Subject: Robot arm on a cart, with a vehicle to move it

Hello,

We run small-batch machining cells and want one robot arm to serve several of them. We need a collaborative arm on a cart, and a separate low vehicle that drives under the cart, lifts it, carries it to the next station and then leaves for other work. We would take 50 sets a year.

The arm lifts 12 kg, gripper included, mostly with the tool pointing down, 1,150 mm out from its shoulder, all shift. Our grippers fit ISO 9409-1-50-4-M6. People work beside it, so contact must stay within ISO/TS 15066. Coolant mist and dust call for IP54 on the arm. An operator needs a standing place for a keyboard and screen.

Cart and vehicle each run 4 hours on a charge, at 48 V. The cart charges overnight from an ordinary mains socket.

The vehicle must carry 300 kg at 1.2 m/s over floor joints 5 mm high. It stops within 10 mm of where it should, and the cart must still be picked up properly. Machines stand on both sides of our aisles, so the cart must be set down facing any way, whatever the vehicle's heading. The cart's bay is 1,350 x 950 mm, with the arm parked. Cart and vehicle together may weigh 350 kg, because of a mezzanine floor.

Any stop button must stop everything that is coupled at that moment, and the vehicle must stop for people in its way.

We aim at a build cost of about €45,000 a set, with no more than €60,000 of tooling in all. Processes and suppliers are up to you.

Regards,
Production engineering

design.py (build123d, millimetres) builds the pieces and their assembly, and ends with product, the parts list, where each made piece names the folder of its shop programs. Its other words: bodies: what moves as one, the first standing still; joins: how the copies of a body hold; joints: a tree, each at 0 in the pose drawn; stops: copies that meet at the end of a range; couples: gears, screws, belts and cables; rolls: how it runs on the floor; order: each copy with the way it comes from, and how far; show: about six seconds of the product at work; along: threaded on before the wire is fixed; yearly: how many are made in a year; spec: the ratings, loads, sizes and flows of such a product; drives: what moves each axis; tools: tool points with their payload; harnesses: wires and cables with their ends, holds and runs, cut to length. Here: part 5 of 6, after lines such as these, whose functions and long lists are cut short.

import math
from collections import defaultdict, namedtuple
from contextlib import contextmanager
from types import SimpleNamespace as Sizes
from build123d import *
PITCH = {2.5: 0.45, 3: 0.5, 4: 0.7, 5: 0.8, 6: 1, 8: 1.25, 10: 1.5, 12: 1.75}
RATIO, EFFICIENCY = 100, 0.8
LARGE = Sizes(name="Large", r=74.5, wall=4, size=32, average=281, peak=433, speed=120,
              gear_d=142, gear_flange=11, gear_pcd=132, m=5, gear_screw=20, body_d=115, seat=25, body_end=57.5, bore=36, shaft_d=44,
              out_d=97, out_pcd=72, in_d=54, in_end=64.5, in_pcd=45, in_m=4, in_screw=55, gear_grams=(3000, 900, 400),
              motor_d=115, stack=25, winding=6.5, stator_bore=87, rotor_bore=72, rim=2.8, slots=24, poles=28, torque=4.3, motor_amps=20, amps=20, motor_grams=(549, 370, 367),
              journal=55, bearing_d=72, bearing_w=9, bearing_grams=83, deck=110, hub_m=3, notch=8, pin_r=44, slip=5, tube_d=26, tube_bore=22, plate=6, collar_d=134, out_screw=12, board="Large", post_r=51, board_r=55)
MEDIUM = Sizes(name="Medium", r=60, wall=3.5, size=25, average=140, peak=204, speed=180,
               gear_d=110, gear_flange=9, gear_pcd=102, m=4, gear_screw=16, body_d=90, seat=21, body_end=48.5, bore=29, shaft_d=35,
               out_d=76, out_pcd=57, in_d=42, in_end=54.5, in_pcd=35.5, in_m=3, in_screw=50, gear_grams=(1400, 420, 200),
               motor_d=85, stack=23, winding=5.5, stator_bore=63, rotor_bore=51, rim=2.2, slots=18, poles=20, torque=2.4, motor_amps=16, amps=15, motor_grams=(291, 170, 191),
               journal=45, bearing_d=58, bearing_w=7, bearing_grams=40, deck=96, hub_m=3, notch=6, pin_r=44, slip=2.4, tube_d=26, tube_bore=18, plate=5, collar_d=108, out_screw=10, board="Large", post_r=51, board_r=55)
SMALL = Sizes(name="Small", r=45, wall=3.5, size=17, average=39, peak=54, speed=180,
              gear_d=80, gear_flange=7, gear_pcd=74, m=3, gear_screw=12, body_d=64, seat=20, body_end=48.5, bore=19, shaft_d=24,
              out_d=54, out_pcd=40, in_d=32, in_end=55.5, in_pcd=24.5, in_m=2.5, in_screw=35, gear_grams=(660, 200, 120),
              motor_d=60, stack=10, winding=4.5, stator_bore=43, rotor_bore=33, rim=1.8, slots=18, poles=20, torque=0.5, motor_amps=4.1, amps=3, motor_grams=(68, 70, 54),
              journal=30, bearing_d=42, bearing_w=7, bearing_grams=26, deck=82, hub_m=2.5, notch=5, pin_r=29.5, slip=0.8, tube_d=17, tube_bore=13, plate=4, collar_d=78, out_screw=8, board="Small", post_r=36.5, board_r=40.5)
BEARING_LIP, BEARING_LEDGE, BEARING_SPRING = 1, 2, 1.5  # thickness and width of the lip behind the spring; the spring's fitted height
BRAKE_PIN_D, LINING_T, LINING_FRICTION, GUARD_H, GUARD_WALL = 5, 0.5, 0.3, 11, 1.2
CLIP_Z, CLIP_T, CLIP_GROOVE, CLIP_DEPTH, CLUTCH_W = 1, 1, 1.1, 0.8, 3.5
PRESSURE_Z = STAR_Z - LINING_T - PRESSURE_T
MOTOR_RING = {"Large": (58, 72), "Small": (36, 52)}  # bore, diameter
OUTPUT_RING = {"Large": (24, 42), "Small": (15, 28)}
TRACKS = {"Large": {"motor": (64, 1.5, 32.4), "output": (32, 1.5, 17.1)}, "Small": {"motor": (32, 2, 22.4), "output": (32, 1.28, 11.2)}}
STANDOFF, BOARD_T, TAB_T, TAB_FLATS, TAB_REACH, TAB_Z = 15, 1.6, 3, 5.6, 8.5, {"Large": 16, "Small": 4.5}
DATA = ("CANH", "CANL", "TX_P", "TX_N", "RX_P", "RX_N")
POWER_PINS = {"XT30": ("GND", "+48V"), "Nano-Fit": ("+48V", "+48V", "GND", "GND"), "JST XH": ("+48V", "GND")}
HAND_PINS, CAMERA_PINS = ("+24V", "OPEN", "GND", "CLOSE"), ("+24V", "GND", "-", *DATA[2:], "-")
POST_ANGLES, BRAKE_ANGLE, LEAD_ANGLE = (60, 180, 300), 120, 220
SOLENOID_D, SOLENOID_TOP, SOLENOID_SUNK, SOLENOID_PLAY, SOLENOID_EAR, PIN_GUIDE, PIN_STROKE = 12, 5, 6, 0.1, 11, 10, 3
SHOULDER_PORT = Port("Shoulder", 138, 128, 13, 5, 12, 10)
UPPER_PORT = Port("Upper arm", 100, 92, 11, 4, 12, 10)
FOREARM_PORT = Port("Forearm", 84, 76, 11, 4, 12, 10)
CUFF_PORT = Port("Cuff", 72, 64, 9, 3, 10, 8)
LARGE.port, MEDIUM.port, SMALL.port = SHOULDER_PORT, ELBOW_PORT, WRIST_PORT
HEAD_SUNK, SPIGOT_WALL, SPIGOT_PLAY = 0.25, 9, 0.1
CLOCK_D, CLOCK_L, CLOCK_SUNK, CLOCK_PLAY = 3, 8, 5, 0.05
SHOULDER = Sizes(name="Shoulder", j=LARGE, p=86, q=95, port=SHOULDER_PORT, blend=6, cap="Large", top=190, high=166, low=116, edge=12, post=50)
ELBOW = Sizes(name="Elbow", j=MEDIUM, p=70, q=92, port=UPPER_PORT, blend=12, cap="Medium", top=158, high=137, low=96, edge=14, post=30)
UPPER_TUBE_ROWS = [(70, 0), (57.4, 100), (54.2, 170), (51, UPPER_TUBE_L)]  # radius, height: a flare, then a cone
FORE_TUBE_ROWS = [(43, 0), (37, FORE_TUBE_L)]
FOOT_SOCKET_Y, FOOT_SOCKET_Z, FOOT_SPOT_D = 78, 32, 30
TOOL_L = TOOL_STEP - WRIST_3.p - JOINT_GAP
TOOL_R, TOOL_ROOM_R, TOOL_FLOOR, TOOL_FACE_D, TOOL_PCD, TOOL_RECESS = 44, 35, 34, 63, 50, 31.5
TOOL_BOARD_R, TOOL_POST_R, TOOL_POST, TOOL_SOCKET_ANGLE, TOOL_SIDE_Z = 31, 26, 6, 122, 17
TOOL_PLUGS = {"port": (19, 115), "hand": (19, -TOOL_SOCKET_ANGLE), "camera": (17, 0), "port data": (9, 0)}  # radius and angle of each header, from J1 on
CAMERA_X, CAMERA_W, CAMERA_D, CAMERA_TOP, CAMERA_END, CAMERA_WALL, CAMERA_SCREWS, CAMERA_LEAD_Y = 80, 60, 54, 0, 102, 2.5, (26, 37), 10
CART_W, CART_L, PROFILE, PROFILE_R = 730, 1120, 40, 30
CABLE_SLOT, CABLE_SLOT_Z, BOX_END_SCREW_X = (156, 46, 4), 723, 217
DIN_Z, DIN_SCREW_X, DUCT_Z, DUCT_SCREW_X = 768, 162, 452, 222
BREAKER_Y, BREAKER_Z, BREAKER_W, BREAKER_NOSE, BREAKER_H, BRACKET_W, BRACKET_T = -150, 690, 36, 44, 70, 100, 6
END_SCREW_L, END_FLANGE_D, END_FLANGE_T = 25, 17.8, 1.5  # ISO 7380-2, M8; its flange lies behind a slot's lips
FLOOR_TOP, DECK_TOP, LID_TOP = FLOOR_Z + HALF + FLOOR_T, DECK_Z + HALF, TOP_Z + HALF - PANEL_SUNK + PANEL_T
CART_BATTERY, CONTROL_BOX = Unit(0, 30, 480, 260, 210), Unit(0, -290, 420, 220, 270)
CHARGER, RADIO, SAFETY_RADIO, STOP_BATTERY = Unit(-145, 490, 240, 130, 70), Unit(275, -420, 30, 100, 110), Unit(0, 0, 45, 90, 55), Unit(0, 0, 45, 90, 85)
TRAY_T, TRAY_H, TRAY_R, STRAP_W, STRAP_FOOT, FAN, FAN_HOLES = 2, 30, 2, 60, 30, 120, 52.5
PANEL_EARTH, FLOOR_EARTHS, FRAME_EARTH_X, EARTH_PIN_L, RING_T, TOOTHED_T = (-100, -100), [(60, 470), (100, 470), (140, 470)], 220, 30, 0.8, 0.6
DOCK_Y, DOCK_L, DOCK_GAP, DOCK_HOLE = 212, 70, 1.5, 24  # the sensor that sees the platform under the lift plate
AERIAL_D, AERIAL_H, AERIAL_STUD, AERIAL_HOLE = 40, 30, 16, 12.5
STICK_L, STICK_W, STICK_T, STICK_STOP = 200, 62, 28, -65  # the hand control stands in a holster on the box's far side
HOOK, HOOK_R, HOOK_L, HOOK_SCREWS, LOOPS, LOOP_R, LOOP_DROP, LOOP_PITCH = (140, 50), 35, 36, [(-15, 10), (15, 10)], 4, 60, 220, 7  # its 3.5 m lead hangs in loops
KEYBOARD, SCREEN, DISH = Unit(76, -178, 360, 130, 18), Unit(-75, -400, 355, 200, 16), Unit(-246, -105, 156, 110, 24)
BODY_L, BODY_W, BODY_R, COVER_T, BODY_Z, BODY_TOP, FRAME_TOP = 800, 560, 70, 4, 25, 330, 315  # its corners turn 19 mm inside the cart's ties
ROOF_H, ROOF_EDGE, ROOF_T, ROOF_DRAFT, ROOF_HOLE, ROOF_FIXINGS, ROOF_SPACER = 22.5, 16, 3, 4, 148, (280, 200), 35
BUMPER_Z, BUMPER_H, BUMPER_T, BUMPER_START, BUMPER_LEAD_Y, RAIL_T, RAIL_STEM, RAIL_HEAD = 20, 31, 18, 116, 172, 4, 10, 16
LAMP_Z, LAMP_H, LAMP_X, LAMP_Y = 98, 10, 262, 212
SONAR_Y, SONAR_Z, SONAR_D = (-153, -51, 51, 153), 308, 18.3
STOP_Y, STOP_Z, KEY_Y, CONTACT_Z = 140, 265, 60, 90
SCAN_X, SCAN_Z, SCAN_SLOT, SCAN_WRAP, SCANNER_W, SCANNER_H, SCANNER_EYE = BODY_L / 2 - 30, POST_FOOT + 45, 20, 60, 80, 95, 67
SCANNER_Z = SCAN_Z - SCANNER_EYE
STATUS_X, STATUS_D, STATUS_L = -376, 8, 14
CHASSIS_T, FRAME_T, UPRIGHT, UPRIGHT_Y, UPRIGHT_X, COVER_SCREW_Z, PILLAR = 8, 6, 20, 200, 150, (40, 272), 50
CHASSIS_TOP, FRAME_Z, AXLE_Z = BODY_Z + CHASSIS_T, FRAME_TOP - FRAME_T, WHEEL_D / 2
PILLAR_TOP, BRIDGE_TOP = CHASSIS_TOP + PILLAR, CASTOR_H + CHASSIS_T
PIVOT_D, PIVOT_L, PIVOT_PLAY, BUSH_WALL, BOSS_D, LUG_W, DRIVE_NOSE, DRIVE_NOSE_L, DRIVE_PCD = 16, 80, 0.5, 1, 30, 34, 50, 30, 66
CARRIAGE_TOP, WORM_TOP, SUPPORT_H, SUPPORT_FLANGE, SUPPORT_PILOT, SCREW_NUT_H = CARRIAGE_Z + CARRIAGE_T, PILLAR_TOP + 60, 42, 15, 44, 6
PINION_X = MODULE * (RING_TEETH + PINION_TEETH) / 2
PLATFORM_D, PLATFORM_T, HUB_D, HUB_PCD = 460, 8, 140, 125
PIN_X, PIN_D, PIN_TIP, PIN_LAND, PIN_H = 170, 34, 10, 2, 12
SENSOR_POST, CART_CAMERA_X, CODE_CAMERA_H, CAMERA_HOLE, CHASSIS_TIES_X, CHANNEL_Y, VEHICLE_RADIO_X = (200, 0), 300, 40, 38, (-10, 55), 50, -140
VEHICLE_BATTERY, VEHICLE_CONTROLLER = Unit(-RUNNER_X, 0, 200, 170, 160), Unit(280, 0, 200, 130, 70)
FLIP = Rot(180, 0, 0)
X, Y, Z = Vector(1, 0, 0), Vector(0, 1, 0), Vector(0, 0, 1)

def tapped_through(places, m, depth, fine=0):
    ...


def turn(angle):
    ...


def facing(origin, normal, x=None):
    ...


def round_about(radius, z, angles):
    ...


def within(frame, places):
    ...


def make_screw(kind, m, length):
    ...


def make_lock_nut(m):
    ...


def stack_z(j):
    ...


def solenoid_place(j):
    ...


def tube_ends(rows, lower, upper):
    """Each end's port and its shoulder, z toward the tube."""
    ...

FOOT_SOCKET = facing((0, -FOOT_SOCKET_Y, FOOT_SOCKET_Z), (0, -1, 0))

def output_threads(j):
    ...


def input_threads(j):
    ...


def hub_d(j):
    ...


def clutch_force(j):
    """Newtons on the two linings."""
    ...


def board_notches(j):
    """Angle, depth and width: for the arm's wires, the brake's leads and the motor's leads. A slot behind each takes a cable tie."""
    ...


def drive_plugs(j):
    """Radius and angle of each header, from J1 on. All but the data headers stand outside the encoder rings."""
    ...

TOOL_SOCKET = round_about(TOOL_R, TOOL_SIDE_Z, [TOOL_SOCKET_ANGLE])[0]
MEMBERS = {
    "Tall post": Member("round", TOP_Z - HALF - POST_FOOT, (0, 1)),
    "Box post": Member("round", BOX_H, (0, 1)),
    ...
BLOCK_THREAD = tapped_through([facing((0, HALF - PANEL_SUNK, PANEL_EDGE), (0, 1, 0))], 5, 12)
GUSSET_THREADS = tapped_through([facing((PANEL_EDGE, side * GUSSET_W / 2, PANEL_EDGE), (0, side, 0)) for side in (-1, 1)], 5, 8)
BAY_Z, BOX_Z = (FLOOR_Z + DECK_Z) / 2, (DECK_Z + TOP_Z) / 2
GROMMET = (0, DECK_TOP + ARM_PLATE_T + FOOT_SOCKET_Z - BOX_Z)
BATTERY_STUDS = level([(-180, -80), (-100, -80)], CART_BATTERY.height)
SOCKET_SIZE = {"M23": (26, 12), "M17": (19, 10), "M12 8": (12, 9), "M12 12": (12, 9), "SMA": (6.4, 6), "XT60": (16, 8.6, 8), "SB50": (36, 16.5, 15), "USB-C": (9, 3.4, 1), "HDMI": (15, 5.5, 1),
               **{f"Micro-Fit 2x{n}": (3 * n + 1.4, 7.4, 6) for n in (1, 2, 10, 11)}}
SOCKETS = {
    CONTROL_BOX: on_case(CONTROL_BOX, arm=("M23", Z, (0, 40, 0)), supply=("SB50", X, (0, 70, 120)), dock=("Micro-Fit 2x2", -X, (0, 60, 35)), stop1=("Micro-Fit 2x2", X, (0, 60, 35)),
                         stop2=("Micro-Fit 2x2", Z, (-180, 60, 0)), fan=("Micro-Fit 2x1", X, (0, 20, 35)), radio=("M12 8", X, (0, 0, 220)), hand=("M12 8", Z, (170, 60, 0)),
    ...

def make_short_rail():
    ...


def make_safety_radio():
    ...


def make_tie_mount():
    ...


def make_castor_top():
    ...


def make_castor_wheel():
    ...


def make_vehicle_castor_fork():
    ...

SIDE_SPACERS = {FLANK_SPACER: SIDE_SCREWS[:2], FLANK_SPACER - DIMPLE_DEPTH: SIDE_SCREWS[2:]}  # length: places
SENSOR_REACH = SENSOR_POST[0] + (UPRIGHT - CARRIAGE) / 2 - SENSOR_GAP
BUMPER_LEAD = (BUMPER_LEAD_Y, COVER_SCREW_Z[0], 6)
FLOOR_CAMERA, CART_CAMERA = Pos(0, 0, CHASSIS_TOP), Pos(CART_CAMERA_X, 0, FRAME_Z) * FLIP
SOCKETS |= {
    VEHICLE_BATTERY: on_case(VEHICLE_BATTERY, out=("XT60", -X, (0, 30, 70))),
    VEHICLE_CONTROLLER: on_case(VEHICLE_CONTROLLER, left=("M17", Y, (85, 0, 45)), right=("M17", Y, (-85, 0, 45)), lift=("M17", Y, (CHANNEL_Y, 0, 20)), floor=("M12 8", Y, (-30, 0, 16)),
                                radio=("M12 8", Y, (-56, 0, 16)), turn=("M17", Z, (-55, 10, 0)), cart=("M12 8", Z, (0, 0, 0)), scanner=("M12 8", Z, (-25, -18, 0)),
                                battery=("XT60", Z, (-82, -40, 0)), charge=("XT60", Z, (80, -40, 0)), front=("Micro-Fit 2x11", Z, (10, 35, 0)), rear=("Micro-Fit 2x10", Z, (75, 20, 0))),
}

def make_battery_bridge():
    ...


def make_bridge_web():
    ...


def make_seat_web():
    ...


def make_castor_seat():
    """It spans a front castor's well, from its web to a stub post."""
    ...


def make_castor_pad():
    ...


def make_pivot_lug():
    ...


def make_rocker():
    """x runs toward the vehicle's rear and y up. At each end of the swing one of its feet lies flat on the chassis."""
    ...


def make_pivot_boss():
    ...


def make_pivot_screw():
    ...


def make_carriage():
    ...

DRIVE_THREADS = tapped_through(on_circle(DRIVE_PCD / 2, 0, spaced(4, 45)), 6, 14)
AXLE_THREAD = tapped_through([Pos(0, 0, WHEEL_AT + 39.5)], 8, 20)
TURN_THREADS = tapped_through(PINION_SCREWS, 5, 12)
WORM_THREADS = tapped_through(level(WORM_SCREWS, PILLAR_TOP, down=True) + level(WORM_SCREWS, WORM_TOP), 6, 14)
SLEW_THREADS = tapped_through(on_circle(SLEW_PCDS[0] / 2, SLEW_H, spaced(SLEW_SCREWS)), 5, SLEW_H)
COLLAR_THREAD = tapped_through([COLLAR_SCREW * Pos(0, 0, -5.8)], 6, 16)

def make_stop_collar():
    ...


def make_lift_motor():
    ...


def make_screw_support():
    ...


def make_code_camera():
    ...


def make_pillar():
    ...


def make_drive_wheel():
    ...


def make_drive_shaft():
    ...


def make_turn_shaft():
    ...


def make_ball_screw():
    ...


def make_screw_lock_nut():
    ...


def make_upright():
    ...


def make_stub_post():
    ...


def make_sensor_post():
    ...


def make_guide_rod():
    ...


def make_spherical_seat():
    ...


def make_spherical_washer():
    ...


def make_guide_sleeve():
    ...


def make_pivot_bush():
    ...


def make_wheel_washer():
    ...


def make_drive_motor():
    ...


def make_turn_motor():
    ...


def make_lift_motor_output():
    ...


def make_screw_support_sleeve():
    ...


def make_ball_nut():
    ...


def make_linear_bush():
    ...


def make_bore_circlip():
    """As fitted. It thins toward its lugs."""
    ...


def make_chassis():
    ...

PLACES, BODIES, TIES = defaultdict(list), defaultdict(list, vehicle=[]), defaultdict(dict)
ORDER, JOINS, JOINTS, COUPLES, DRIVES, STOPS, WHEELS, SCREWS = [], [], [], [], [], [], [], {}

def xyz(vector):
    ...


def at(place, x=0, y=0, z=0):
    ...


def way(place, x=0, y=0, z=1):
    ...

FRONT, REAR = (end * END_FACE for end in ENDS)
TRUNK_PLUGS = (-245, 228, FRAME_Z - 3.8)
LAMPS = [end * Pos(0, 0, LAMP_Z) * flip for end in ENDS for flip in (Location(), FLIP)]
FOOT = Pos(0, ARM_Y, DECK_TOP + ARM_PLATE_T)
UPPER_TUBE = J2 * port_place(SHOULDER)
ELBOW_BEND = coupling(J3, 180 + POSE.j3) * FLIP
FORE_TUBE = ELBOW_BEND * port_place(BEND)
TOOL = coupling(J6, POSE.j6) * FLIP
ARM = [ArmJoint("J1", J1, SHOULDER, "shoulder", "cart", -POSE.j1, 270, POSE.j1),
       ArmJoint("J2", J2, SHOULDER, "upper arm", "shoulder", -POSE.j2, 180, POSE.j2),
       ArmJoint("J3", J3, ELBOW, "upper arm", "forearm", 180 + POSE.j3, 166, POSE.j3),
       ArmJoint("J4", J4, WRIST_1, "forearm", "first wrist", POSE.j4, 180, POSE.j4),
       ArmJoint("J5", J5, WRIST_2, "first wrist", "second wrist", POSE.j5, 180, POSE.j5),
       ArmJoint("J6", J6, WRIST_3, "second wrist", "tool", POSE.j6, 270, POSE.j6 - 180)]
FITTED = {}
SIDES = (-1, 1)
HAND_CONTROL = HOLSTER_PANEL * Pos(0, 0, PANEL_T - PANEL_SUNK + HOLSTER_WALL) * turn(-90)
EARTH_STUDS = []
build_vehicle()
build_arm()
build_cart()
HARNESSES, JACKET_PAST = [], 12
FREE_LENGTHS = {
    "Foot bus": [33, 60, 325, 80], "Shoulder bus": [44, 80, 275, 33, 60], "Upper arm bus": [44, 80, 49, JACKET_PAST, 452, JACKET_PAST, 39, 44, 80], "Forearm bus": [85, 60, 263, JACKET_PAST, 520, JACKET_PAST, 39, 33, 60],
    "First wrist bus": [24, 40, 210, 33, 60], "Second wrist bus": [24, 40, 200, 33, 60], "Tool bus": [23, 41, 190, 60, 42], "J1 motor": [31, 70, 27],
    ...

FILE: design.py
COLOURS = {"+48V": "red", "+24V": "red", "GND": "black", **dict(zip(DATA, ("yellow", "green", "orange", "white", "blue", "grey")))}


def harness(name, after, ends, runs, holds=None, **contents):
    """Runs name their ends and holds, with the points between them; the free lengths come from the table."""
    lengths = iter(FREE_LENGTHS.get(name, [0] * 30))
    runs = [run if isinstance(run, dict) else {"via": run} for run in runs]
    for run in runs:
        run["via"] = [item for stop in run["via"][:-1] for item in ([stop, next(lengths)] if isinstance(stop, str) else [list(stop)])] + run["via"][-1:]
    HARNESSES.append({"name": name, "after": after, "ends": ends, "holds": holds or {}, "runs": runs, **contents})


def end(on, by, place, **more):
    return {"on": on, "by": by, "at": at(place), "out": xyz(way(place)), "row": xyz(way(place, 1, 0, 0)), **more}

def plug(name, unit, socket, number=1):
    kind, place = SOCKETS[unit][socket]
    return end(f"{name}-{number}", kind, PLACES[name][number - 1] * place * Pos(0, 0, SOCKET_SIZE[kind][-1]), keyed=f"coded and marked {socket}")


def header(a, name):
    """On a joint's board, or without a joint on the tool board."""
    board, plugs = (FITTED[a.name].board, drive_plugs(a.h.j)) if a else ("Tool board-1", TOOL_PLUGS)
    return {"board": board, "ref": f"J{list(plugs).index(name) + 1}"}


def taped(on, place):
    return {"by": "tape", "on": on, "at": at(place), "along": xyz(way(place))}


def pin_to_pin(nets, colours, sizes, amps, a="a", b="b"):
    return [[net, f"{a}.{pin}", f"{b}.{pin}", f"{size} {colour}", current] for pin, (net, colour, size, current) in enumerate(zip(nets, colours, sizes, amps), 1)]


def pair(size, amps, plus="+48V"):
    return pin_to_pin((plus, "GND"), ("red", "black"), [size] * 2, [amps] * 2)


def twisted_pair(a, b, nets, amps):
    """Two AWG30 wires with no jacket. a and b: the end and its first pin."""
    cores = [[net, str(a[1] + k), str(b[1] + k), COLOURS[net], amps] for k, net in enumerate(nets)]
    return {"kind": "1x2x0.05 PTFE robot cable", "d": 1.4, "from": a[0], "to": b[0], "cores": cores}


def lead(name, after, a, b, points, holds=None, dressed=False, **contents):
    """From end to end; between its two holds it wears a braid."""
    via = ["a", *points, "b"]
    runs = [{"via": via, "dressed": dressed}]
    if "t1" in via:
        first, last = via.index("t0"), via.index("t1")
        runs = [via[:first + 1], {"via": via[first:last + 1], "cover": "braid"}, via[last:]]
    harness(name, after, {"a": a, "b": b}, runs, holds, **contents)


def cable(name, after, a, b, points, kind, d, amps, holds=None, dressed=False):
    lead(name, after, a, b, points, holds, dressed, cables=[{"kind": kind, "d": d, "from": "a", "to": "b", "amps": amps}])


def aerial_lead(name, after, number, socket, points, holds=None):
    tail = end(f"Aerial-{number}", "lead", PLACES["Aerial"][number - 1] * Pos(0, 0, -AERIAL_STUD) * FLIP)
    cable(name, after, tail, socket, points, "coax", 2.8, 0.1, holds)


def on_deck(a, radius, angle, height):
    return a.frame * turn(angle) * Pos(radius, 0, a.h.j.deck + height)


def around(a, *place):
    return at(on_deck(a, *place))


def in_notch(a, number, d, lean=40):
    """A bundle of this diameter passes one of the board's notches on a slant, and is tied to the bridge behind it."""
    angle, depth, _ = board_notches(a.h.j)[number]
    place = on_deck(a, a.h.j.board_r - depth + d / 2 + 0.3, angle, STANDOFF + BOARD_T / 2) * Rot(-lean, 0, 0)
    return {"tie": FITTED[a.name].board, "at": at(place), "along": xyz(way(place))}


# One end of a length of the arm's bus: its plugs, the tie that keeps the twist from them, and the way on from there.
BusEnd = namedtuple("BusEnd", "power data tie way")


def by_shaft(a, power="shaft"):
    """From the tie tab down the cable tube."""
    j = a.h.j
    arch = [around(a, j.post_r / 2, POST_ANGLES[1] + 35, 28 + TAB_Z[j.board]), around(a, 0, 0, STANDOFF), at(a.frame, z=j.deck / 2), at(a.frame)]
    return BusEnd(header(a, power), header(a, "shaft data"), FITTED[a.name].tie, arch)


def by_port(a):
    """From the board's edge out of the side port."""
    j = a.h.j
    return BusEnd(header(a, "port"), header(a, "port data"), in_notch(a, 0, 5, -35), [around(a, j.r - 7.5, 0, -8)] * (j is SMALL))


def jacket(kind, d, body, holds):
    """A hybrid cable, held at both ends; its jacket stops just beyond the holds, which point along it."""
    ends = {name: {"by": "strip", "body": body, "at": xyz(Vector(hold["at"]) - JACKET_PAST * Vector(hold["along"])), "along": hold["along"]} for name, hold in zip(("s0", "s1"), holds)}
    return Sizes(cable={"kind": kind, "d": d, "from": "s0", "to": "s1"}, ends=ends, holds=dict(zip(("t0", "t1"), holds)))


def bus(name, after, start, finish, series, size, amps, link=None, between=(), later=None, fused=False):
    """Fine-stranded power wires and three twisted pairs: loose in a braid through the joints, jacketed along a link. Their plugs pass the cable tubes one after the other."""
    later = {"after": later} if later else {}
    power = POWER_PINS[series]
    behind, share = len(power) + 1, 2 * amps / len(power)
    ends = {"a": start.power, "c": start.data, "b": finish.power | later} | ({"d": finish.data | later} if finish.data else {})
    holds = {"first": start.tie, "last": finish.tie | later}
    near, far, cables = ["first", *start.way], [*finish.way[::-1], "last"], []
    stations = [("a", ("c", 1)), ("b", ("d", 1) if finish.data else ("b", behind))]  # of the power wires, and of the pairs
    middle = [{"via": near + far, "cover": "braid"}]
    if link:
        ends, holds = ends | link.ends, holds | link.holds
        stations[1:1] = [(strip, (strip, behind)) for strip in link.ends]
        middle = [{"via": [*near, "s0"], "cover": "braid"}, ["s0", "t0", *between, "t1", "s1"], {"via": ["s1", *far], "cover": "braid"}]
        cores = [(net, COLOURS[net], share) for net in power] + [(net, f"{COLOURS[net]} 0.05 mm2", 0.05) for net in DATA]
        cables.append(link.cable | {"cores": [[net, str(pin), str(pin), *core] for pin, (net, *core) in enumerate(cores, 1)]})
    wires = []
    for (a, (c, first)), (b, (d, last)) in zip(stations[::2], stations[1::2]):
        nets = [fused if fused and a == "a" and net == "+48V" else net for net in power]
        wires += pin_to_pin(nets, map(COLOURS.get, power), [f"AWG{size} PTFE"] * len(power), [share] * len(power), a, b)
        cables += [twisted_pair((c, first + k), (d, last + k), DATA[k:k + 2], 0.05) for k in range(0, len(DATA), 2)]
    harness(f"{name} bus", after, ends, [["a", "first"], ["c", "first"], *middle, *(["last", to] for to in "bd" if to in ends)], holds, wires=wires, cables=cables)


def wire_joint(a):
    j, parts, threaded = a.h.j, FITTED[a.name], {"fitted_in_place": True}
    size, d = {"Large": (14, 5.2), "Medium": (16, 4.4), "Small": (22, 2.8)}[j.name]
    coils = a.frame * turn(LEAD_ANGLE) * Pos(j.motor_d / 2 - j.rim - 1.5, 0, stack_z(j) + j.stack + j.winding) * turn(90)
    harness(f"{a.name} motor", parts.board, {"a": end(parts.coils, "lead", coils, pitch=1), "b": header(a, "motor") | threaded, "c": header(a, "thermistor")},
            [["a", around(a, j.post_r, LEAD_ANGLE, -2), around(a, j.post_r + 1, LEAD_ANGLE - 6, 7), "t0"], ["t0", "b"], ["t0", "c"]], {"t0": in_notch(a, 2, d)},
            wires=pin_to_pin("UVW", ("red", "white", "black"), [f"AWG{size} PTFE"] * 3, [j.amps] * 3)
            + [[net, f"a.{pin + 3}", f"c.{pin}", "AWG28 PTFE violet", 0.01] for pin, net in enumerate(("T_MOTOR", "GND"), 1)])
    coil = a.frame * solenoid_place(j) * round_about(SOLENOID_D / 2, 3, [-45])[0] * turn(90)
    lead(f"{a.name} brake", parts.board, end(parts.brake, "lead", coil, pitch=1), header(a, "brake"), ["t0"], {"t0": in_notch(a, 1, 2)},
         wires=pin_to_pin(("+12V", "BRAKE"), ("red", "blue"), ["AWG28 PTFE"] * 2, [0.13] * 2))


def wire_arm():
    j1, j2, j3, j4, j5, j6 = ARM
    upper, fore = ([taped(f"{name} tube-1", frame * mouth * Pos(port.bore / 2 - SPIGOT_WALL - 3.1, 0, 3)) for port, mouth in tube_ends(*shape)]
                   for name, frame, *shape in (("Upper arm", UPPER_TUBE, UPPER_TUBE_ROWS, SHOULDER_PORT, UPPER_PORT), ("Forearm", FORE_TUBE, FORE_TUBE_ROWS, FOREARM_PORT, CUFF_PORT)))
    foot = BusEnd(end("Arm socket-1", "lead", FOOT * FOOT_SOCKET * Pos(0, 0, -12) * FLIP, pitch=2), None, TIES["foot"]["t0"], [at(FOOT, 28, 18, FOOT_SOCKET_Z)])
    tool = BusEnd(header(None, "port"), header(None, "port data"), TIES["tool"]["t0"], [at(TOOL, -8, 8, 15)])
    elbow, from_elbow = TIES["elbow"]["t0"], by_shaft(j3, "branch")
    from_elbow.way.append(at(ELBOW_BEND, -22, 18, 30))
    bus("Foot", foot.tie["tie"], by_shaft(j1), foot, "XT30", 16, 15)
    bus("Shoulder", "@J2", by_port(j1), by_shaft(j2), "XT30", 16, 15)
    bus("Upper arm", "Upper arm tube-1", by_port(j2), by_port(j3), "XT30", 16, 15, jacket("2x1.35+3x2x0.05 PTFE cable", 5.9, "upper arm", upper), later="@J3")
    bus("Forearm", elbow["tie"], from_elbow, by_port(j4), "Nano-Fit", 22, 7.6, jacket("4x0.34+3x2x0.05 PTFE cable", 4.8, "forearm", [elbow, fore[1] | {"after": "Forearm tube-1"}]),
        [at(FORE_TUBE, z=-10)], "@J4", "FUSED>+48V")
    bus("First wrist", "@J5", by_shaft(j4), by_port(j5), "Nano-Fit", 22, 5.2)
    bus("Second wrist", "@J6", by_shaft(j5), by_port(j6), "Nano-Fit", 22, 2.9)
    bus("Tool", tool.tie["tie"], tool, by_shaft(j6, "branch"), "JST XH", 28, 0.5, later="@tool end", fused="+48V>FUSED")
    for a in ARM:
        wire_joint(a)
    hand_side = TOOL * turn(TOOL_SOCKET_ANGLE)
    lead("Tool socket", "Tool board-1", end("Tool socket-1", "solder", TOOL * TOOL_SOCKET * Pos(0, 0, -8) * FLIP, pitch=1.2), header(None, "hand"), [at(hand_side, 25, 0, 13)],
         wires=pin_to_pin(HAND_PINS, ("brown", "white", "blue", "black"), ["AWG28 PTFE"] * 4, (0.6, 0.01, 0.6, 0.01)))
    harness("Camera", "Camera-1", {"a": end("Camera-1", "lead", TOOL * Pos(CAMERA_X, CAMERA_LEAD_Y, CAMERA_END - 55) * FLIP, pitch=1), "b": header(None, "camera") | {"fitted_in_place": True}},
            [["a", at(TOOL, 74, CAMERA_LEAD_Y, TOOL_SIDE_Z + 3), at(TOOL, 60, 0, TOOL_SIDE_Z), at(TOOL, TOOL_ROOM_R, 0, TOOL_SIDE_Z), at(TOOL, 23, 0, 13), "b"]],
            cables=[twisted_pair(("a", pin), ("b", pin), CAMERA_PINS[pin - 1:pin + 1], 0.13) for pin in (1, 4, 6)])
    cable("Hand", "Hand plug-1", end("Tool socket-1", "M8 4", TOOL * TOOL_SOCKET * facing((18, 0, 14), X), drawn="Hand plug-1"),
          end("Hand body-1", "lead", hand_side * round_about(24, TOOL_L + 48, [0])[0]), [at(hand_side, 58, 0, TOOL_L + 25)], "4x0.25 robot cable", 4, 0.6)


def hung_loops():
    """The hand control's lead, from the panel outward."""
    centre = PLACES["Cable hook"][0] * Pos(0, HOOK_R + 4 - LOOP_R, 4)
    angles = range(-60, 360 * LOOPS - 150, 30)
    return [at(centre * Pos(0, -LOOP_DROP * (angle % 360 > 180), LOOP_PITCH * angle / 360) * turn(angle), LOOP_R) for angle in angles]


def wire_cart():
    box = lambda socket: plug("Control box", CONTROL_BOX, socket)
    floor_done, back = TIES["fan"]["t1"]["tie"], -CART_L / 2
    breaker, studs = PLACES["Breaker"][0], within(PLACES["Cart battery"][0], BATTERY_STUDS)
    below, above = (end("Breaker-1", "ferrule", breaker * facing((0, side * 41, 30), side * Y, X), pitch=18) for side in SIDES)
    harness("Cart battery", "Breaker-1", {"breaker": above, **{name: end("Cart battery-1", "ring M6", stud * facing((0, 0, 6), -Y, Z)) for name, stud in zip(("plus", "minus"), studs)}},
            [["breaker", (290, BREAKER_Y - 75, BREAKER_Z + 90), "t1"], {"via": ["t1", "t0"], "cover": "braid"}, ["t0", "plus"], ["t0", "minus"]], TIES["cart battery"],
            wires=[["+48V", "plus.1", "breaker.1", "10 mm2 flex red", 32], ["GND", "minus.1", "breaker.2", "10 mm2 flex black", 32]])
    lead("Cart supply", "Breaker-1", below, box("supply"), [], wires=pair("10 mm2 flex", 32))
    lead("Charger", "Charger-1", plug("Charger", CHARGER, "out"), plug("Cart battery", CART_BATTERY, "charge"), ["t0"], TIES["charger"], wires=pair("AWG12 silicone", 15))
    cable("Cord in", "Charger-1", plug("Charger", CHARGER, "cord"), box("cord"), ["t0", "t1"], "2x0.25 cable", 3.5, 0.01, TIES["cord in"])
    cable("Dock sensor", floor_done, end("Dock sensor-1", "lead", PLACES["Dock sensor"][0] * Pos(0, 0, DOCK_L)), box("dock"),
          [(-50, 215, FLOOR_TOP + 45), (-220, 230, FLOOR_TOP + 10), "t0", "t1"], "4x0.25 cable", 4.3, 0.05, TIES["dock"])
    aerial_lead("Cart aerial", "@slotted panel", 2, plug("Safety radio", SAFETY_RADIO, "aerial", 2), ["t0", (-190, -410, 770)], TIES["cart aerial"])
    aerial_lead("Bridge aerial", "@holster panel", 3, plug("Radio", RADIO, "aerial"), [(290, -458, 880)])
    cable("Fan", "@fan panel", end("Fan-1", "lead", PLACES["Fan"][0] * facing((-FAN / 2, 40, 18), -X), pitch=1.6), box("fan"), ["t0", "t1"], "2x0.25 cable", 3.5, 0.13, TIES["fan"])
    cable("End stop", "@fan panel", stop_button(3), box("stop1"), ["t0", "t1"], "4x0.25 cable", 4.3, 0.1, TIES["end stop"])
    cable("Box stop", "@box back panel", stop_button(4), box("stop2"), [], "4x0.25 cable", 4.3, 0.1)
    cable("Radio", floor_done, plug("Radio", RADIO, "link"), box("radio"), [(318, -345, 660)], "Cat6", 5.5, 0.2)
    cable("Cart safety radio", "@slotted panel", plug("Safety radio", SAFETY_RADIO, "link", 2), box("safety"), [(x, back + 20, DUCT_Z) for x in (-50, 70)], "12x0.14 cable", 5.8, 0.2)
    cable("Stop battery", "@slotted panel", end("Stop battery-1", "lead", PLACES["Stop battery"][0] * facing((0, -STOP_BATTERY.width / 2, 40), -Y), pitch=1.6), box("standby"), [],
          "2x0.25 cable", 3.5, 0.3)
    cable("Arm", "@arm", end("Arm socket-1", "M23", FOOT * FOOT_SOCKET * Pos(0, 0, 22)), box("arm"), [(0, 0, BOX_Z + GROMMET[1])], "2x2.5+3x2x0.14 screened robot cable", 12, 15)
    gland = PLACES["Gland"][0]
    drop, back_in = [(-138, -170, 12), (-115, -222, 6), (-70, -242, 3), (-20, -232, 3)], [(-52, -85, 36), (-35, -105, 50), (-14, -90, 66), (-3, -45, 74), (0, -12, 64), (0, 0, 42)]
    loops = [at(gland, *point) for point in drop] + hung_loops() + [at(gland, *point) for point in back_in]
    harness("Hand control", "Hand control-1", {"a": end("Hand control-1", "lead", HAND_CONTROL * facing((STICK_L / 2, 0, STICK_T / 2), X)), "b": box("hand") | {"fitted_in_place": True}},
            [{"via": ["a", *loops, "g"], "dressed": True}, ["g", "b"]], {"g": {"by": "Gland-1", "at": at(gland, z=7), "along": xyz(-X)}},
            cables=[{"kind": "8x0.14 cable", "d": 4.9, "from": "a", "to": "b", "amps": 0.2}])
    from_charger, to_panel, to_frame, on_frame, on_panel = (end(nut, ring, place * turn(angle) * facing((0, 0, 0), X, Z))
                                                            for (nut, ring, place), angle in zip(EARTH_STUDS, (180, 90, 0, 180, 90)))
    case = end("Charger-1", "lead", PLACES["Charger"][0] * facing((-CHARGER.length / 2, 0, 30), -X))
    for name, a, b in (("Earth", case, from_charger), ("Panel earth", to_panel, on_panel), ("Frame earth", to_frame, on_frame)):
        lead(name, "@fan panel", a, b, [], wires=[["PE", "a.1", "b.1", "1.5 mm2 green-yellow"]])
    drape = [(198, 50, 1135), (210, 0, 1130), (216, -22, 1090), (219, -25, 1008), (152, -20, 860), (75, -25, 760), (68, 5, CABLE_SLOT_Z + 10)]
    cable("Screen", "Screen-1", plug("Screen", SCREEN, "link"), box("screen"), [(x, back + y, z) for x, y, z in drape], "USB cable", 4.5, 1.6, dressed=True)
    over = [(200, -432, 1131), (290, -420, 1134), (345, -410, 1134), (378, -405, 1112), (392, -402, 1060), (388, -400, 1012), (362, -400, 990), (300, -395, 975), (150, -365, 860)]
    cable("Video", "Screen-1", plug("Screen", SCREEN, "video"), box("video"), over, "HDMI cable", 4.5, 0.05, dressed=True)


def stop_button(number):
    return end(f"Stop button-{number}", "solder", PLACES["Stop button"][number - 1] * Pos(0, 0, -24) * FLIP, pitch=4)


def wire_vehicle():
    drive = lambda socket: plug("Vehicle controller", VEHICLE_CONTROLLER, socket)
    hybrid, ready = ("4x1+2x0.25+2x0.14 screened robot cable", 8), "Vehicle controller-1"

    def device(to, first_pin, nets):
        cores = [[net, str(first_pin + k), str(k + 1), colour, 0.1] for k, (net, colour) in enumerate(zip(nets, ("brown", "blue", "black", "white")))]
        return {"kind": f"{len(nets)}x0.14 cable", "d": 3.5, "from": "ctl", "to": to, "cores": cores}

    def lamp(number):
        return end(f"Light strip-{number}", "lead", LAMPS[number - 1] * facing((LAMP_X + 12, BODY_W / 2 - COVER_T, 0), -Y, X), pitch=1.6)

    def with_bumper(name, number, ends, runs, holds, leads, *branch):
        """The bumper's own lead comes in through the cover, to an inline pair of plugs."""
        hole, cover, edge = (FRONT, REAR)[number - 1] * Pos(*BUMPER_LEAD[:2]), f"{name} cover-1", [f"EDGE{number}_A", f"EDGE{number}_B"]
        inline = hole * facing((0, 48, -COVER_T - 3.8), Y, X)
        leads.append(device("bumper", 17, edge))
        harness(name, f"@{name.lower()} cover", {**ends, "bumper": end(cover, "JST SM 2", inline)}, runs + [[*branch, at(hole, 0, 130, -30), "tape", "bumper"]],
                holds | {"tape": taped(cover, hole * facing((0, 100, -COVER_T - 2), Y))}, cables=leads)
        lead(f"{name} bumper", f"Bumper-{number}", end(cover, "JST SM 2", inline * FLIP, mates=f"{name}.bumper", fitted_in_place=True),
             end(f"Bumper-{number}", "lead", hole * Pos(0, 0, RAIL_T + 3) * FLIP, pitch=1.6), [], wires=pin_to_pin(edge, ("brown", "blue"), ["AWG26"] * 2, [0.1] * 2))

    for number, (name, side) in enumerate((("left", 1), ("right", -1)), 1):
        cable(f"{name.capitalize()} drive", ready, end(f"Drive motor-{number}", "lead", facing((37, side * 120, AXLE_Z), X)), drive(name), [], *hybrid, 10)
    cable("Turn drive", ready, end("Turn motor-1", "lead", facing((PINION_X, -27, 140), -Y)), drive("turn") | {"exit": xyz(-Y), "row": xyz(X)}, [(195, -125, 140)], *hybrid, 5)
    cable("Lift drive", ready, end("Lift motor-1", "lead", facing((-160, 56, PILLAR_TOP + 31), Y)), drive("lift"), [(-115, 100, 80), "t0", "t1"], *hybrid, 5, TIES["lift"])
    cable("Floor camera", ready, end("Code camera-1", "lead", FLOOR_CAMERA * facing((18, -10, 16), X)), drive("floor"), [], "Cat6", 5.5, 0.2)
    cable("Cart camera", "@top frame", end("Code camera-2", "lead", CART_CAMERA * Pos(0, 0, CODE_CAMERA_H)), drive("cart"), [], "Cat6", 5.5, 0.2)
    cable("Scanner", "Scanner-1", end("Scanner-1", "lead", Pos(SCAN_X - 20, -20, SCANNER_Z + SCANNER_H)), drive("scanner"), [(322, -25, 252)], "8x0.25 cable", 6, 0.3)
    cable("Vehicle safety radio", ready, plug("Safety radio", SAFETY_RADIO, "link"), drive("radio"), [(0, 4 - CHANNEL_Y, CHASSIS_TOP + 12), "t0"], "12x0.14 cable", 5.8, 0.2, TIES["vehicle radio"])
    aerial_lead("Vehicle aerial", "@top frame", 1, plug("Safety radio", SAFETY_RADIO, "aerial"), [(-210, -190, 200), "t0"], TIES["vehicle aerial"])
    lead("Vehicle battery", ready, plug("Vehicle battery", VEHICLE_BATTERY, "out"), drive("battery"), ["t0", "t1"], TIES["battery"], wires=pair("AWG12 silicone", 20))
    lead("Charging", "@front cover", end("Charging contacts-1", "lead", FRONT * Pos(0, CONTACT_Z, -10) * FLIP, pitch=5), drive("charge"), [(360, 5, 105), (335, 25, 116), (315, 45, 150)], wires=pair("AWG12 silicone", 15))

    ends = {"ctl": drive("front"), "key": end("Key switch-1", "solder", PLACES["Key switch"][0] * Pos(0, 0, -24) * FLIP, pitch=4)}
    runs, leads = [["ctl", (310, 45, 255), "key"]], [device("key", 19, [f"KEY_{n}" for n in (1, 2, 3, 4)])]
    for k, side in enumerate(SIDES):
        stop, light, limit, post = (f"{word}{k}" for word in ("stop", "lamp", "limit", "t"))
        ends |= {stop: stop_button(k + 1), light: lamp(2 - k), limit: end(f"Limit sensor-{k + 1}", "lead", PLACES["Limit sensor"][k] * Pos(0, 0, 10), pitch=1.6)}
        runs += [{"via": ["ctl", (300, side * 55, 220), post], "cover": "braid"}, [post, (315, side * 155, 250), stop], [post, (290, side * 262, 150), light], ["ctl", limit]]
        leads += [device(stop, 8 * k + 1, [f"STOP{k + 1}_{n}" for n in (1, 2, 3, 4)]), device(light, 8 * k + 5, ["LAMP", "+24V"]), device(limit, 8 * k + 6, ["+24V", "GND", f"LIMIT{k + 1}"])]
    with_bumper("Front", 1, ends, runs, TIES["front"], leads, "ctl", (300, 55, 175), "t2")

    # One trunk runs aft, to a pair of plugs under the top frame at which the rear cover comes off with all its wires.
    parting = facing(TRUNK_PLUGS, X, Y)
    ends, holds = {"ctl": end("Top frame-1", "Micro-Fit 2x10", parting * FLIP, mates="Rear trunk.b"), "lamp0": lamp(4), "lamp1": lamp(3)}, TIES["rear"]
    runs = [{"via": ["ctl", (-335, 245, 290), "t0"], "cover": "braid"}, ["t0", "y2", "y1", "y0", "t1", "wall1", (-282, -258, 110), "lamp1"], ["t0", "wall0", (-282, 258, 110), "lamp0"]]
    holds |= {f"wall{k}": taped("Rear cover-1", Pos(-300, side * (BODY_W / 2 - COVER_T - 2), 170)) for k, side in enumerate((1, -1))}  # clear of the rockers
    leads = [device(f"lamp{k}", 13 + 2 * k, ["LAMP", "+24V"]) for k in (0, 1)]
    for k, place in enumerate(PLACES["Sonar"][::-1]):
        ends[f"sonar{k}"] = end(f"Sonar-{len(SONAR_Y) - k}", "lead", place * Pos(0, 0, -18) * FLIP, pitch=1.6)
        branch = ("y0", "y1", "y2", "t0")[k]
        holds.setdefault(branch, {"at": at(place, -45, -22, -32), "along": [0, 1, 0]})
        runs.append([branch, f"sonar{k}"])
        leads.append(device(f"sonar{k}", 3 * k + 1, ["+24V", "GND", f"ECHO{k + 1}"]))
    ends["status"] = end("Status lamp-1", "spade 2.8", PLACES["Status lamp"][0] * Pos(0, 0, -STATUS_L) * FLIP, pitch=5, after="@roof")
    runs.append(["y1", (-340, -25, 300), "status"])
    leads.append(device("status", 19, ["STATUS", "+24V"]))
    with_bumper("Rear", 2, ends, runs, holds, leads, "t1")
    cores = [[net, pin, pin, "black", amps] for branch in leads for net, pin, *_, amps in branch["cores"]]  # numbered as their pins
    harness("Rear trunk", "@top frame", {"a": drive("rear"), "b": end("Top frame-1", "Micro-Fit 2x10", parting)}, [["a", "t0", "t1", "b"]], TIES["trunk"],
            cables=[{"kind": "20x0.14 cable", "d": 7.1, "from": "a", "to": "b", "cores": cores}])


wire_arm()
wire_cart()
wire_vehicle()


# ================================================================ The list of pieces
PIECES = {}
CAST, BAR, SHEET, STEEL = "aluminium A356", "aluminium 6061-T6", "aluminium 5052-H32", "mild steel S235"
ARM_PAINT, SILVER, WHITE, BLACK, ANODISED, FRAME_PAINT = "#55524e paint", "#b9bbbd paint", "#f0eeea paint", "black plastic", "aluminium", "#2a2a2c paint"


def made(names, material, finish, **more):
    for name in names.split(", "):
        PIECES[name] = {"folder": name.lower().replace(" ", "_"), "material": material, "finish": finish, **more}


def bought(name, sold_as, material, finish, grams, holes=(), studs=(), **more):
    """holes: its tapped holes; studs: diameter, pitch and both ends in z of each outside thread."""
    threads = [{"male": False, "d": h.d, "pitch": h.fine or PITCH[h.d], "from": at(h.place), "to": at(h.place, z=-h.thread)} for h in holes]
    threads += [{"male": True, "d": d, "pitch": pitch, "from": [0, 0, z0], "to": [0, 0, z1]} for d, pitch, z0, z1 in studs]
    PIECES[name] = {"bought": sold_as, "material": material, "finish": finish, "grams": grams, **({"threads": threads} if threads else {}), **more}


def nut_thread(m, z, length, fine=0):
    return tapped_through([Pos(0, 0, z)], m, length, fine)


made("Shoulder housing, Elbow housing, First wrist housing, Second wrist housing, Third wrist housing", CAST, ARM_PAINT)
made("Upper arm tube, Forearm tube", CAST, "#6b665f paint")
made("Foot, Elbow bend", CAST, SILVER)
made("Tool flange, Hand adapter, Platform hub, Guide sleeve, Arm plate, Castor plate, Floor plate, Top frame, Battery keeper", BAR, ANODISED)
made("Camera housing", "PA12", SILVER)
made("Large drive board, Small drive board, Tool board", "FR4", "green")
made("Shoulder band, Elbow band, Wrist band", "silicone", "#c9cbcd plastic")
made("Upper arm band, Forearm band, Cuff band", "silicone", "black rubber")
PIECES["Dark shoulder band"] = {**PIECES["Shoulder band"], "finish": "black rubber"}
for j in (LARGE, MEDIUM, SMALL):
    made(f"{j.name} cap", "PA12", "#232325 plastic")
    made(f"{j.name} cap gasket", "foam", "black rubber")
    made(f"{j.name} output flange, {j.name} rotor shaft", "aluminium 7075-T6", ANODISED)
    made(f"{j.name} cable tube", BAR, ANODISED)
    made(f"{j.name} brake hub, {j.name} brake star", "steel C45", "blackened steel")
    made(f"{j.name} pressure plate", "spring steel", "blackened steel")
    made(f"{j.name} wear ring", "PTFE", "white plastic")
    reducer = f"strain wave reducer with crossed roller bearing, hollow size {j.size}{', high torque' * (j is not SMALL)}, {RATIO} to 1, flange {j.gear_d}, average {j.average} N m, peak {j.peak} N m"
    for part, grams, holes in zip(("body", "output", "input"), j.gear_grams, ((), output_threads(j), input_threads(j))):
        bought(f"{j.name} reducer {part}", reducer, "alloy steel", "steel", grams, holes)
    motor = f"frameless servo motor {j.motor_d} x {j.stack}, 48 V, wound for {j.torque} N m at {j.motor_amps} A, with thermistor"
    for part, material, finish, grams in zip(("stator", "windings", "rotor"), ("laminated silicon steel", "copper, potted", "steel ring with neodymium magnets"), ("steel", "copper", "nickel"), j.motor_grams):
        bought(f"{j.name} {part}", motor, material, finish, grams)
    bought(f"{j.name} wave washer", f"nested wave washer for a {hub_d(j):g} mm shaft, {clutch_force(j)} N at {PRESSURE_Z - CLIP_Z - CLIP_T} high", "spring steel", "steel", hub_d(j) / 10)
    bought(f"{j.name} preload washer", f"bearing preload wave washer for a {j.bearing_d} mm bore, 3.5 high free, {2 * j.journal} N at {BEARING_SPRING} high", "spring steel", "steel", round(j.bearing_d / 40, 1))
    bought(f"{j.name} brake lining", f"sintered friction washer for a {hub_d(j):g} mm hub, {LINING_T} thick, friction {LINING_FRICTION} dry", "bronze", "bronze", hub_d(j) / 25)
    bought(f"{j.name} retaining ring", f"snap ring for a {hub_d(j):g} mm shaft, {CLIP_T} thick", "spring steel", "steel", hub_d(j) / 12.5, flexible=True)
    for ring in ("inner", "outer"):
        bought(f"{j.name} bearing {ring}", f"thin section ball bearing {j.journal} x {j.bearing_d} x {j.bearing_w}, sealed, clearance C3", "bearing steel", "steel", j.bearing_grams / 2)
for size, grams in (("Large", 24), ("Small", 14)):
    made(f"{size} star guard", "PA12", BLACK)
    for shaft, (bore, d), share in (("motor", MOTOR_RING[size], 1), ("output", OUTPUT_RING[size], 0.5)):
        bought(f"{size} {shaft} encoder ring", f"magnetic nonius encoder ring {bore} x {d}, {TRACKS[size][shaft][0]} pole pairs", "steel", "blackened steel", grams * share)
for name, grams in (("Brake solenoid", 8), ("Brake pin", 0.5)):
    bought(name, "spring-applied pin brake solenoid 12 V 1.5 W, stroke 3", "steel", "zinc steel", grams)
for length in (TOOL_POST, STANDOFF, ELBOW.post, SHOULDER.post):
    bought(f"Standoff {length}", f"male-female hexagon standoff M3 x {length} + 6", "brass", "brass", round(0.2 * length + 0.2, 1), nut_thread(3, length, min(7, length - 1)), [(3, 0.5, 0, -6)])
HAND = "three-claw electric gripper 24 V 0.6 A with stepper motor and worm gearbox, opening 143"
bought("Hand body", HAND, "aluminium", "#d6d4cc paint", 330)
bought("Hand nose", HAND, "aluminium", "#38383a paint", 220)
bought("Hand worm", HAND, "steel", "steel", 45)
bought("Claw", HAND, "steel", "blackened steel", 15)
bought("Camera", "colour camera 5 megapixel with lens and ring lamp, 24 V 3 W", "aluminium", "black paint", 110)
bought("Tool socket", "M8 panel socket, 4 pins", "brass", "nickel", 6, studs=[(8, 1, 0, -8), (8, 1, 3, 8)])
bought("Hand plug", "M8 angled plug, 4 pins", "PA6", BLACK, 8, nut_thread(8, 8, 5, 1))
bought("Arm socket", "M23 panel socket, 8 pins, M20 thread", "brass", "nickel", 55, studs=[(20, 1.5, 0, -12)])

made(", ".join([*MEMBERS, "Bearer cleat"]), "aluminium 6063-T6", ANODISED)
made("Switch bracket", SHEET, ANODISED)
made("Side panel, Switch panel, Box side panel, Slotted panel, Fan panel, Holster panel, Box end panel, Box back panel, Lid, Deck", SHEET, WHITE)
made("Lift plate, Battery tray, Battery strap, Carriage", STEEL, "zinc steel")
made("Dish", "PETG", "#ece6cf plastic")
bought("Slot nut", "hammer nut for profile 40, slot 8, M6, steel", "zinc steel", "zinc steel", 5, nut_thread(6, 2.2, 7.2))
bought("Flange screw", f"flanged button head screw ISO 7380-2 M8 x {END_SCREW_L}, 10.9, serrated", "zinc steel", "zinc steel", 13, studs=[(8, PITCH[8], 0, -END_SCREW_L)])
bought("Gusset", "die-cast gusset 40 x 40 for slot 8, with M5 panel threads", "aluminium", "aluminium", 55, GUSSET_THREADS)
bought("Panel block", "quarter-turn panel clip for slot 8, with M5 nut", "PA6-GF30", BLACK, 12, BLOCK_THREAD)
bought("Corner connector", "three-way corner connector for round profile 40", "zinc", "zinc steel", 120)
# The pegs of both caps have ribs that stand 0.3 over their holes, and are drawn crushed
bought("Corner cap", "ball cap for corner connector 40", "PA6", "#c4c3bf plastic", 8)
bought("Tie cap", "end cap for profile 40 x 80", "PA6", BLACK, 12)
for name, sold_as in (("Castor", "black braked plate castor, heavy, polyurethane wheel 75, 150 kg"), ("Vehicle castor", "heavy swivel castor, 75 x 25 PU, plate 77 x 67, 150 kg")):
    bought(f"{name} top", sold_as, "zinc steel", "black paint", 153)
    bought(f"{name} fork", sold_as, "zinc steel", "black paint", 260)
    bought(f"{name} wheel", sold_as, "polyurethane on nylon", BLACK, 87)
bought("Cart battery", "LiFePO4 battery 48 V 100 Ah with protection board, thermistor, 40 A fuse and a charge socket fused at 20 A", "steel", "#30343a paint", 42000,
       threads=[{"male": True, "d": 6, "pitch": PITCH[6], "from": at(stud, z=6), "to": at(stud, z=20)} for stud in BATTERY_STUDS])
bought("Control box", "robot control box 48 V DC 1500 W with computer, safety board, contactors, and a charging input for a 25.6 V stop battery", "steel", "#3a3a3c paint", 14500)
bought("Charger", "enclosed battery charger 48 V 15 A, isolated, 93% efficient, for 100 to 240 V mains, with fused C14 inlet, earth lead and drive-off interlock contact", "aluminium", "aluminium", 2800)
bought("Safety radio", "two-way wireless safety relay, PL d, with four safe inputs and outputs, SMA socket and rail clip, 24 V 2 W", "PA6", "#e2b800 plastic", 200)
bought("Stop battery", "LiFePO4 battery 25.6 V 1.5 Ah with protection board, 1 A fuse, lead and rail clip", "PA6", BLACK, 480)
bought("Aerial", "bulkhead dome aerial 2.4 and 5 GHz with M12 stud, coax lead and SMA plug", "ABS", BLACK, 45, studs=[(12, 1, 0, -AERIAL_STUD)])
bought("Dock sensor", "inductive safety sensor M12, flush, two channels, 24 V, range 4 mm", "brass", "nickel", 40, studs=[(12, 1, 0, DOCK_L)])
bought("Terminal cap", "insulating cap for an M6 battery terminal", "rubber", "black rubber", 8)
bought("Short rail", "top hat rail 35 x 7.5, 90 long", "zinc steel", "zinc steel", 30)
bought("Radio", "wireless bridge with SMA socket, 24 V 5 W", "aluminium", "#3a3a3c paint", 350)

bought("DIN rail", "top hat rail 35 x 7.5, 350 long", "zinc steel", "zinc steel", 120)
bought("Breaker", "two-pole DC circuit breaker and main switch 32 A, with rail clip", "PA6", "#dcdcd8 plastic", 240)
bought("Wiring duct", "wiring duct 25 x 30", "PVC", "grey plastic", 85)
bought("Fan", "fan 120 x 25, 24 V 3 W", "PBT", BLACK, 160)
bought("Tie mount", "self-adhesive cable tie mount 19 x 19", "ABS", "white plastic", 0.8)
bought("Grommet", "rubber grommet for a 40 mm hole, 40 x 32, 3 mm panel", "rubber", "black rubber", 7)
bought("Slot grommet", "rubber grommet strip for a 3 mm panel, 400 long", "rubber", "black rubber", 6)
bought("Gland", "cable gland M12 x 1.5, cable 3.5 to 7 mm, nylon", "PA6", BLACK, 4, studs=[(12, 1.5, 0, -8)])
bought("Gland nut", "locknut M12 x 1.5, nylon", "PA6", BLACK, 1, nut_thread(12, 5, 5, 1.5))
bought("Earth pin", f"cup point set screw ISO 4029 M6 x {EARTH_PIN_L}", "zinc steel", "zinc steel", 5, studs=[(6, 1, 1.5, EARTH_PIN_L)])
for m, grams in ((4, 0.3), (6, 0.7)):
    bought(f"Toothed washer M{m}", f"toothed contact washer M{m}", "spring steel", "zinc steel", grams)
for name, finish, grams in (("Hand control", BLACK, 250), ("Hand control button", "#c0281e plastic", 45)):
    bought(name, "wired hand control with power and run buttons and a two-channel stop button", "ABS", finish, grams)
bought("Stop button", "emergency stop button 22 mm, two channels", "PA6", "#c0281e plastic", 45, studs=[(22, 1.5, 0, -14)])
bought("Keyboard", "wireless keyboard, 87 keys", "ABS", BLACK, 600)
bought("Screen", "portable screen 15.6 inch, USB-C, 5 V 8 W", "ABS", "#1c1c20 plastic", 800)

made("Chassis, Battery bridge, Bridge web, Castor seat, Seat web, Pivot lug, Rocker, Pivot boss, Castor pad, Upright, Stub post, Sensor post, Platform", STEEL, FRAME_PAINT)
made("Front cover, Rear cover, Side cover, Door plate", "ABS", "#efeee8 plastic")
made("Roof, Door, Wheel guard", "ABS", "#19191b plastic")
made("Gear shroud, Holster, Cable hook", "PA12", "#19191b plastic")
made("Tie tab", "PA12", BLACK)
made("Stop pocket", "PA12", "#e2b800 plastic")
made("Roof window", "acrylic", "clear")
made("Ring gear, Pinion", "steel C45", "blackened steel")
made("Guide rod", "hardened shaft steel", "steel")
DRIVE_MOTOR = "servo motor 48 V 400 W with brake, encoder and planetary gearbox 20 to 1"
TURN_MOTOR = "servo motor 48 V 200 W with brake, encoder and planetary gearbox 40 to 1"
LIFT_MOTOR = "servo motor 48 V 200 W with brake, encoder and worm gearbox 10 to 1"
bought("Drive motor", DRIVE_MOTOR, "steel", "black paint", 3400, DRIVE_THREADS)
bought("Drive shaft", DRIVE_MOTOR, "steel", "steel", 450, AXLE_THREAD)
bought("Turn motor", TURN_MOTOR, "steel", "black paint", 1900, TURN_THREADS)
bought("Turn shaft", TURN_MOTOR, "steel", "steel", 180)
bought("Lift motor", LIFT_MOTOR, "aluminium", "black paint", 2500, WORM_THREADS)
bought("Lift motor output", LIFT_MOTOR, "steel", "steel", 150)
bought("Drive wheel", "polyurethane drive wheel 180 x 50, keyed bore 20, 400 kg", "polyurethane on cast iron", BLACK, 3200)
bought("Wheel washer", "shaft end washer 8.4 x 30 x 3", "steel", "blackened steel", 15)
bought("Pivot bush", "flanged composite bush 16 x 18 x 17, flange 24", "bronze", "bronze", 9)
bought("Pivot screw", f"shoulder screw {PIVOT_D} x {PIVOT_L}, M12, ISO 7379, 12.9", "alloy steel", "blackened steel", 175, studs=[(12, PITCH[12], -PIVOT_L, -PIVOT_L - 18)])
for name, grams in (("Screw support", 750), ("Screw support sleeve", 120)):
    bought(name, "flanged support unit with angular contact bearings, bore 20", "steel", "blackened steel", grams)
BALL_SCREW = "ball screw 25 x 5 with flanged nut, ends machined"
bought("Ball screw", BALL_SCREW, "bearing steel", "steel", 640, studs=[(20, 1, WORM_TOP + 2, WORM_TOP - SCREW_NUT_H - 1)])
bought("Ball nut", BALL_SCREW, "bearing steel", "steel", 380)
bought("Screw lock nut", "self-locking slotted bearing nut M20 x 1", "steel", "blackened steel", 20, nut_thread(20, SCREW_NUT_H, SCREW_NUT_H, 1))
bought("Linear bush", "linear ball bush 20 x 32 x 42, 882 N, static 1370 N", "bearing steel", "steel", 90)
bought("Bore circlip", "bore circlip DIN 472 32 x 1.2, groove 33.7 x 1.3", "spring steel", "blackened spring steel", 2.3)
for name, grams in (("Spherical seat", 4), ("Spherical washer", 2.5)):
    bought(name, "spherical washer with seat DIN 6319 for M8, hardened", "steel", "blackened steel", grams)
for name, length, grams in (("Pillar", PILLAR, 33), ("Scanner pillar", SCANNER_Z - CHASSIS_TOP, 63)):
    bought(name, f"male-female hexagon standoff M6 x {length} + {CHASSIS_T}, steel", "zinc steel", "zinc steel", grams, nut_thread(6, length, 13), [(6, 1, 0, -CHASSIS_T)])
bought("Stop collar", "slit clamping shaft collar 20 x 40 x 15, for an M6 screw", "steel", "blackened steel", 100, COLLAR_THREAD)
bought("Slewing outer ring", "crossed roller slewing bearing 80 x 165 x 22, inner ring tapped", "bearing steel", "steel", 1479)
bought("Slewing inner ring", "crossed roller slewing bearing 80 x 165 x 22, inner ring tapped", "bearing steel", "steel", 1121, SLEW_THREADS)
bought("Locating pin", f"hardened conical locating pin {PIN_D} x {PIN_H:g} with hexagon socket and M10 stud", "steel", "steel", 50, studs=[(10, PITCH[10], 0, -PLATFORM_T)])
bought("Limit sensor", "inductive proximity sensor M8, quasi-flush, 24 V, range 4 mm", "brass", "nickel", 15, studs=[(8, 1, 7, -SENSOR_REACH)])
bought("Vehicle battery", "LiFePO4 battery 48 V 20 Ah with protection board, thermistor, switch and 20 A fuse", "steel", "#30343a paint", 9500)
bought("Vehicle controller", "vehicle controller 48 V with safety relay, radio and four servo drives", "aluminium", "aluminium", 2200)
bought("Scanner", "safety laser scanner with foot, 24 V 4 W", "aluminium", "#e2b800 paint", 750)
bought("Code camera", "wide-angle code camera with lamp, 24 V 4 W", "aluminium", "black paint", 140)
bought("Charging contacts", "charging contact plate, two poles, 48 V 20 A", "PA6", "brass", 260)
bought("Sonar", "ultrasonic sensor M18, 24 V", "ABS", BLACK, 12, studs=[(18, 1, 0, -18)])
bought("Sonar nut", "panel nut M18 x 1", "PA6", BLACK, 1, nut_thread(18, 4, 4, 1))
bought("Light strip", "flexible LED strip in a diffuser, 24 V 2 W", "PVC", "#e6fff0 plastic", 12)
bought("Status lamp", "blue panel indicator 8 mm with 2.8 mm tabs, 24 V 0.3 W", "PC", "#4a6fd0 plastic", 1.5)
bought("Key switch", "flush panel key switch 22 mm, two channels", "PA6", "nickel", 35, studs=[(22, 1.5, 0, -14)])
bought("Roof spacer", f"male-female hexagon standoff M5 x {ROOF_SPACER} + 7", "zinc steel", "zinc steel", 23, nut_thread(5, ROOF_SPACER, 11), [(5, 0.8, 0, -7)])
for length in SIDE_SPACERS:
    bought(f"Cover spacer {length}", f"male-female hexagon standoff M4 x {length} + 8, steel", "zinc steel", "zinc steel", round(length / 3, 1), nut_thread(4, length, 9), [(4, PITCH[4], 0, -8)])
bought("Panel nut", "panel nut M22 x 1.5", "PA6", BLACK, 2, nut_thread(22, 6, 6, 1.5))
bought("Bumper", "pressure-sensitive safety edge with clip foot, lead and 8.2 kilohm end resistor, made to length", "rubber EPDM", "black rubber", 380)
bought("Bumper rail", "T rail for a safety edge, bent and drilled to order", "aluminium", "aluminium", 150)
bought("Door insert", "bond-in flanged insert M6", "brass", "brass", 4, nut_thread(6, 4, 4 + COVER_T))
bought("Thumb screw", "low knurled thumb screw DIN 653 M6 x 12", "stainless steel", "steel", 20, studs=[(6, 1, 0, -12)])
PIECES |= {name: {"bought": code} for name, code in {**SCREWS, "Nut M4": "ISO4032 M4", "Nut M6": "ISO4032 M6", "Sensor nut": "ISO4035 M8x1", "Thin nut M12": "ISO4035 M12x1", "Dowel 12": "ISO2338 6x12", "Dowel 16": "ISO2338 6x16",
                                                     **{f"Lock nut M{m}": f"ISO10511 M{m}" for m in (4, 5, 6, 12)}, "Clocking dowel": f"ISO2338 {CLOCK_D}x{CLOCK_L}", "Set screw": "ISO4026 M5x8", "Tapping screw": "TAPPING 2.9x9.5"}.items()}
PIECES["Button screw M4x16"]["finish"] = "zinc steel"


def placed(name, piece):
    return [place * piece for place in PLACES[name]]


if __name__ == "__main__":
    assembly = Compound(children=[
        *placed("Chassis", make_chassis()),  # Chassis
        *placed("Bridge web", make_bridge_web()),  # Bridge web
        *placed("Battery bridge", make_battery_bridge()),  # Battery bridge
        *placed("Pivot lug", make_pivot_lug()),  # Pivot lug
        *placed("Seat web", make_seat_web()),  # Seat web
        *placed("Stub post", make_stub_post()),  # Stub post
        *placed("Castor seat", make_castor_seat()),  # Castor seat
        *placed("Upright", make_upright()),  # Upright
        *placed("Sensor post", make_sensor_post()),  # Sensor post
        *placed("Tie mount", make_tie_mount()),  # Tie mount
        *placed("Vehicle castor top", make_castor_top()),  # Vehicle castor top
        *placed("Vehicle castor fork", make_vehicle_castor_fork()),  # Vehicle castor fork
        *placed("Vehicle castor wheel", make_castor_wheel()),  # Vehicle castor wheel
        *placed("Button screw M8x12", make_screw("Button", 8, 12)),  # Button screw M8x12
        *placed("Rocker", make_rocker()),  # Rocker
        *placed("Pivot boss", make_pivot_boss()),  # Pivot boss
        *placed("Castor pad", make_castor_pad()),  # Castor pad
        *placed("Pivot bush", make_pivot_bush()),  # Pivot bush
        *placed("Drive motor", make_drive_motor()),  # Drive motor
        *placed("Drive shaft", make_drive_shaft()),  # Drive shaft
        *placed("Cap screw M6x25", make_screw("Cap", 6, 25)),  # Cap screw M6x25
        *placed("Drive wheel", make_drive_wheel()),  # Drive wheel
        *placed("Wheel washer", make_wheel_washer()),  # Wheel washer
        *placed("Button screw M8x20", make_screw("Button", 8, 20)),  # Button screw M8x20
        *placed("Pivot screw", make_pivot_screw()),  # Pivot screw
        *placed("Lock nut M12", make_lock_nut(12)),  # Lock nut M12
        *placed("Code camera", make_code_camera()),  # Code camera
        *placed("Cap screw M5x10", make_screw("Cap", 5, 10)),  # Cap screw M5x10
        *placed("Short rail", make_short_rail()),  # Short rail
        *placed("Button screw M5x10", make_screw("Button", 5, 10)),  # Button screw M5x10
        *placed("Safety radio", make_safety_radio()),  # Safety radio
        *placed("Spherical seat", make_spherical_seat()),  # Spherical seat
        *placed("Spherical washer", make_spherical_washer()),  # Spherical washer
        *placed("Carriage", make_carriage()),  # Carriage
        *placed("Guide sleeve", make_guide_sleeve()),  # Guide sleeve
        *placed("Cap screw M5x20", make_screw("Cap", 5, 20)),  # Cap screw M5x20
        *placed("Linear bush", make_linear_bush()),  # Linear bush
        *placed("Bore circlip", make_bore_circlip()),  # Bore circlip
        *placed("Button screw M8x25", make_screw("Button", 8, 25)),  # Button screw M8x25
        *placed("Ball nut", make_ball_nut()),  # Ball nut
        *placed("Ball screw", make_ball_screw()),  # Ball screw
        *placed("Button screw M6x20", make_screw("Button", 6, 20)),  # Button screw M6x20
        *placed("Turn motor", make_turn_motor()),  # Turn motor
        *placed("Turn shaft", make_turn_shaft()),  # Turn shaft
        *placed("Screw support", make_screw_support()),  # Screw support
        *placed("Screw support sleeve", make_screw_support_sleeve()),  # Screw support sleeve
        *placed("Screw lock nut", make_screw_lock_nut()),  # Screw lock nut
        *placed("Lift motor", make_lift_motor()),  # Lift motor
        *placed("Lift motor output", make_lift_motor_output()),  # Lift motor output
        *placed("Pillar", make_pillar()),  # Pillar
        *placed("Guide rod", make_guide_rod()),  # Guide rod
        *placed("Stop collar", make_stop_collar()),  # Stop collar
        *placed("Button screw M6x16", make_screw("Button", 6, 16)),  # Button screw M6x16
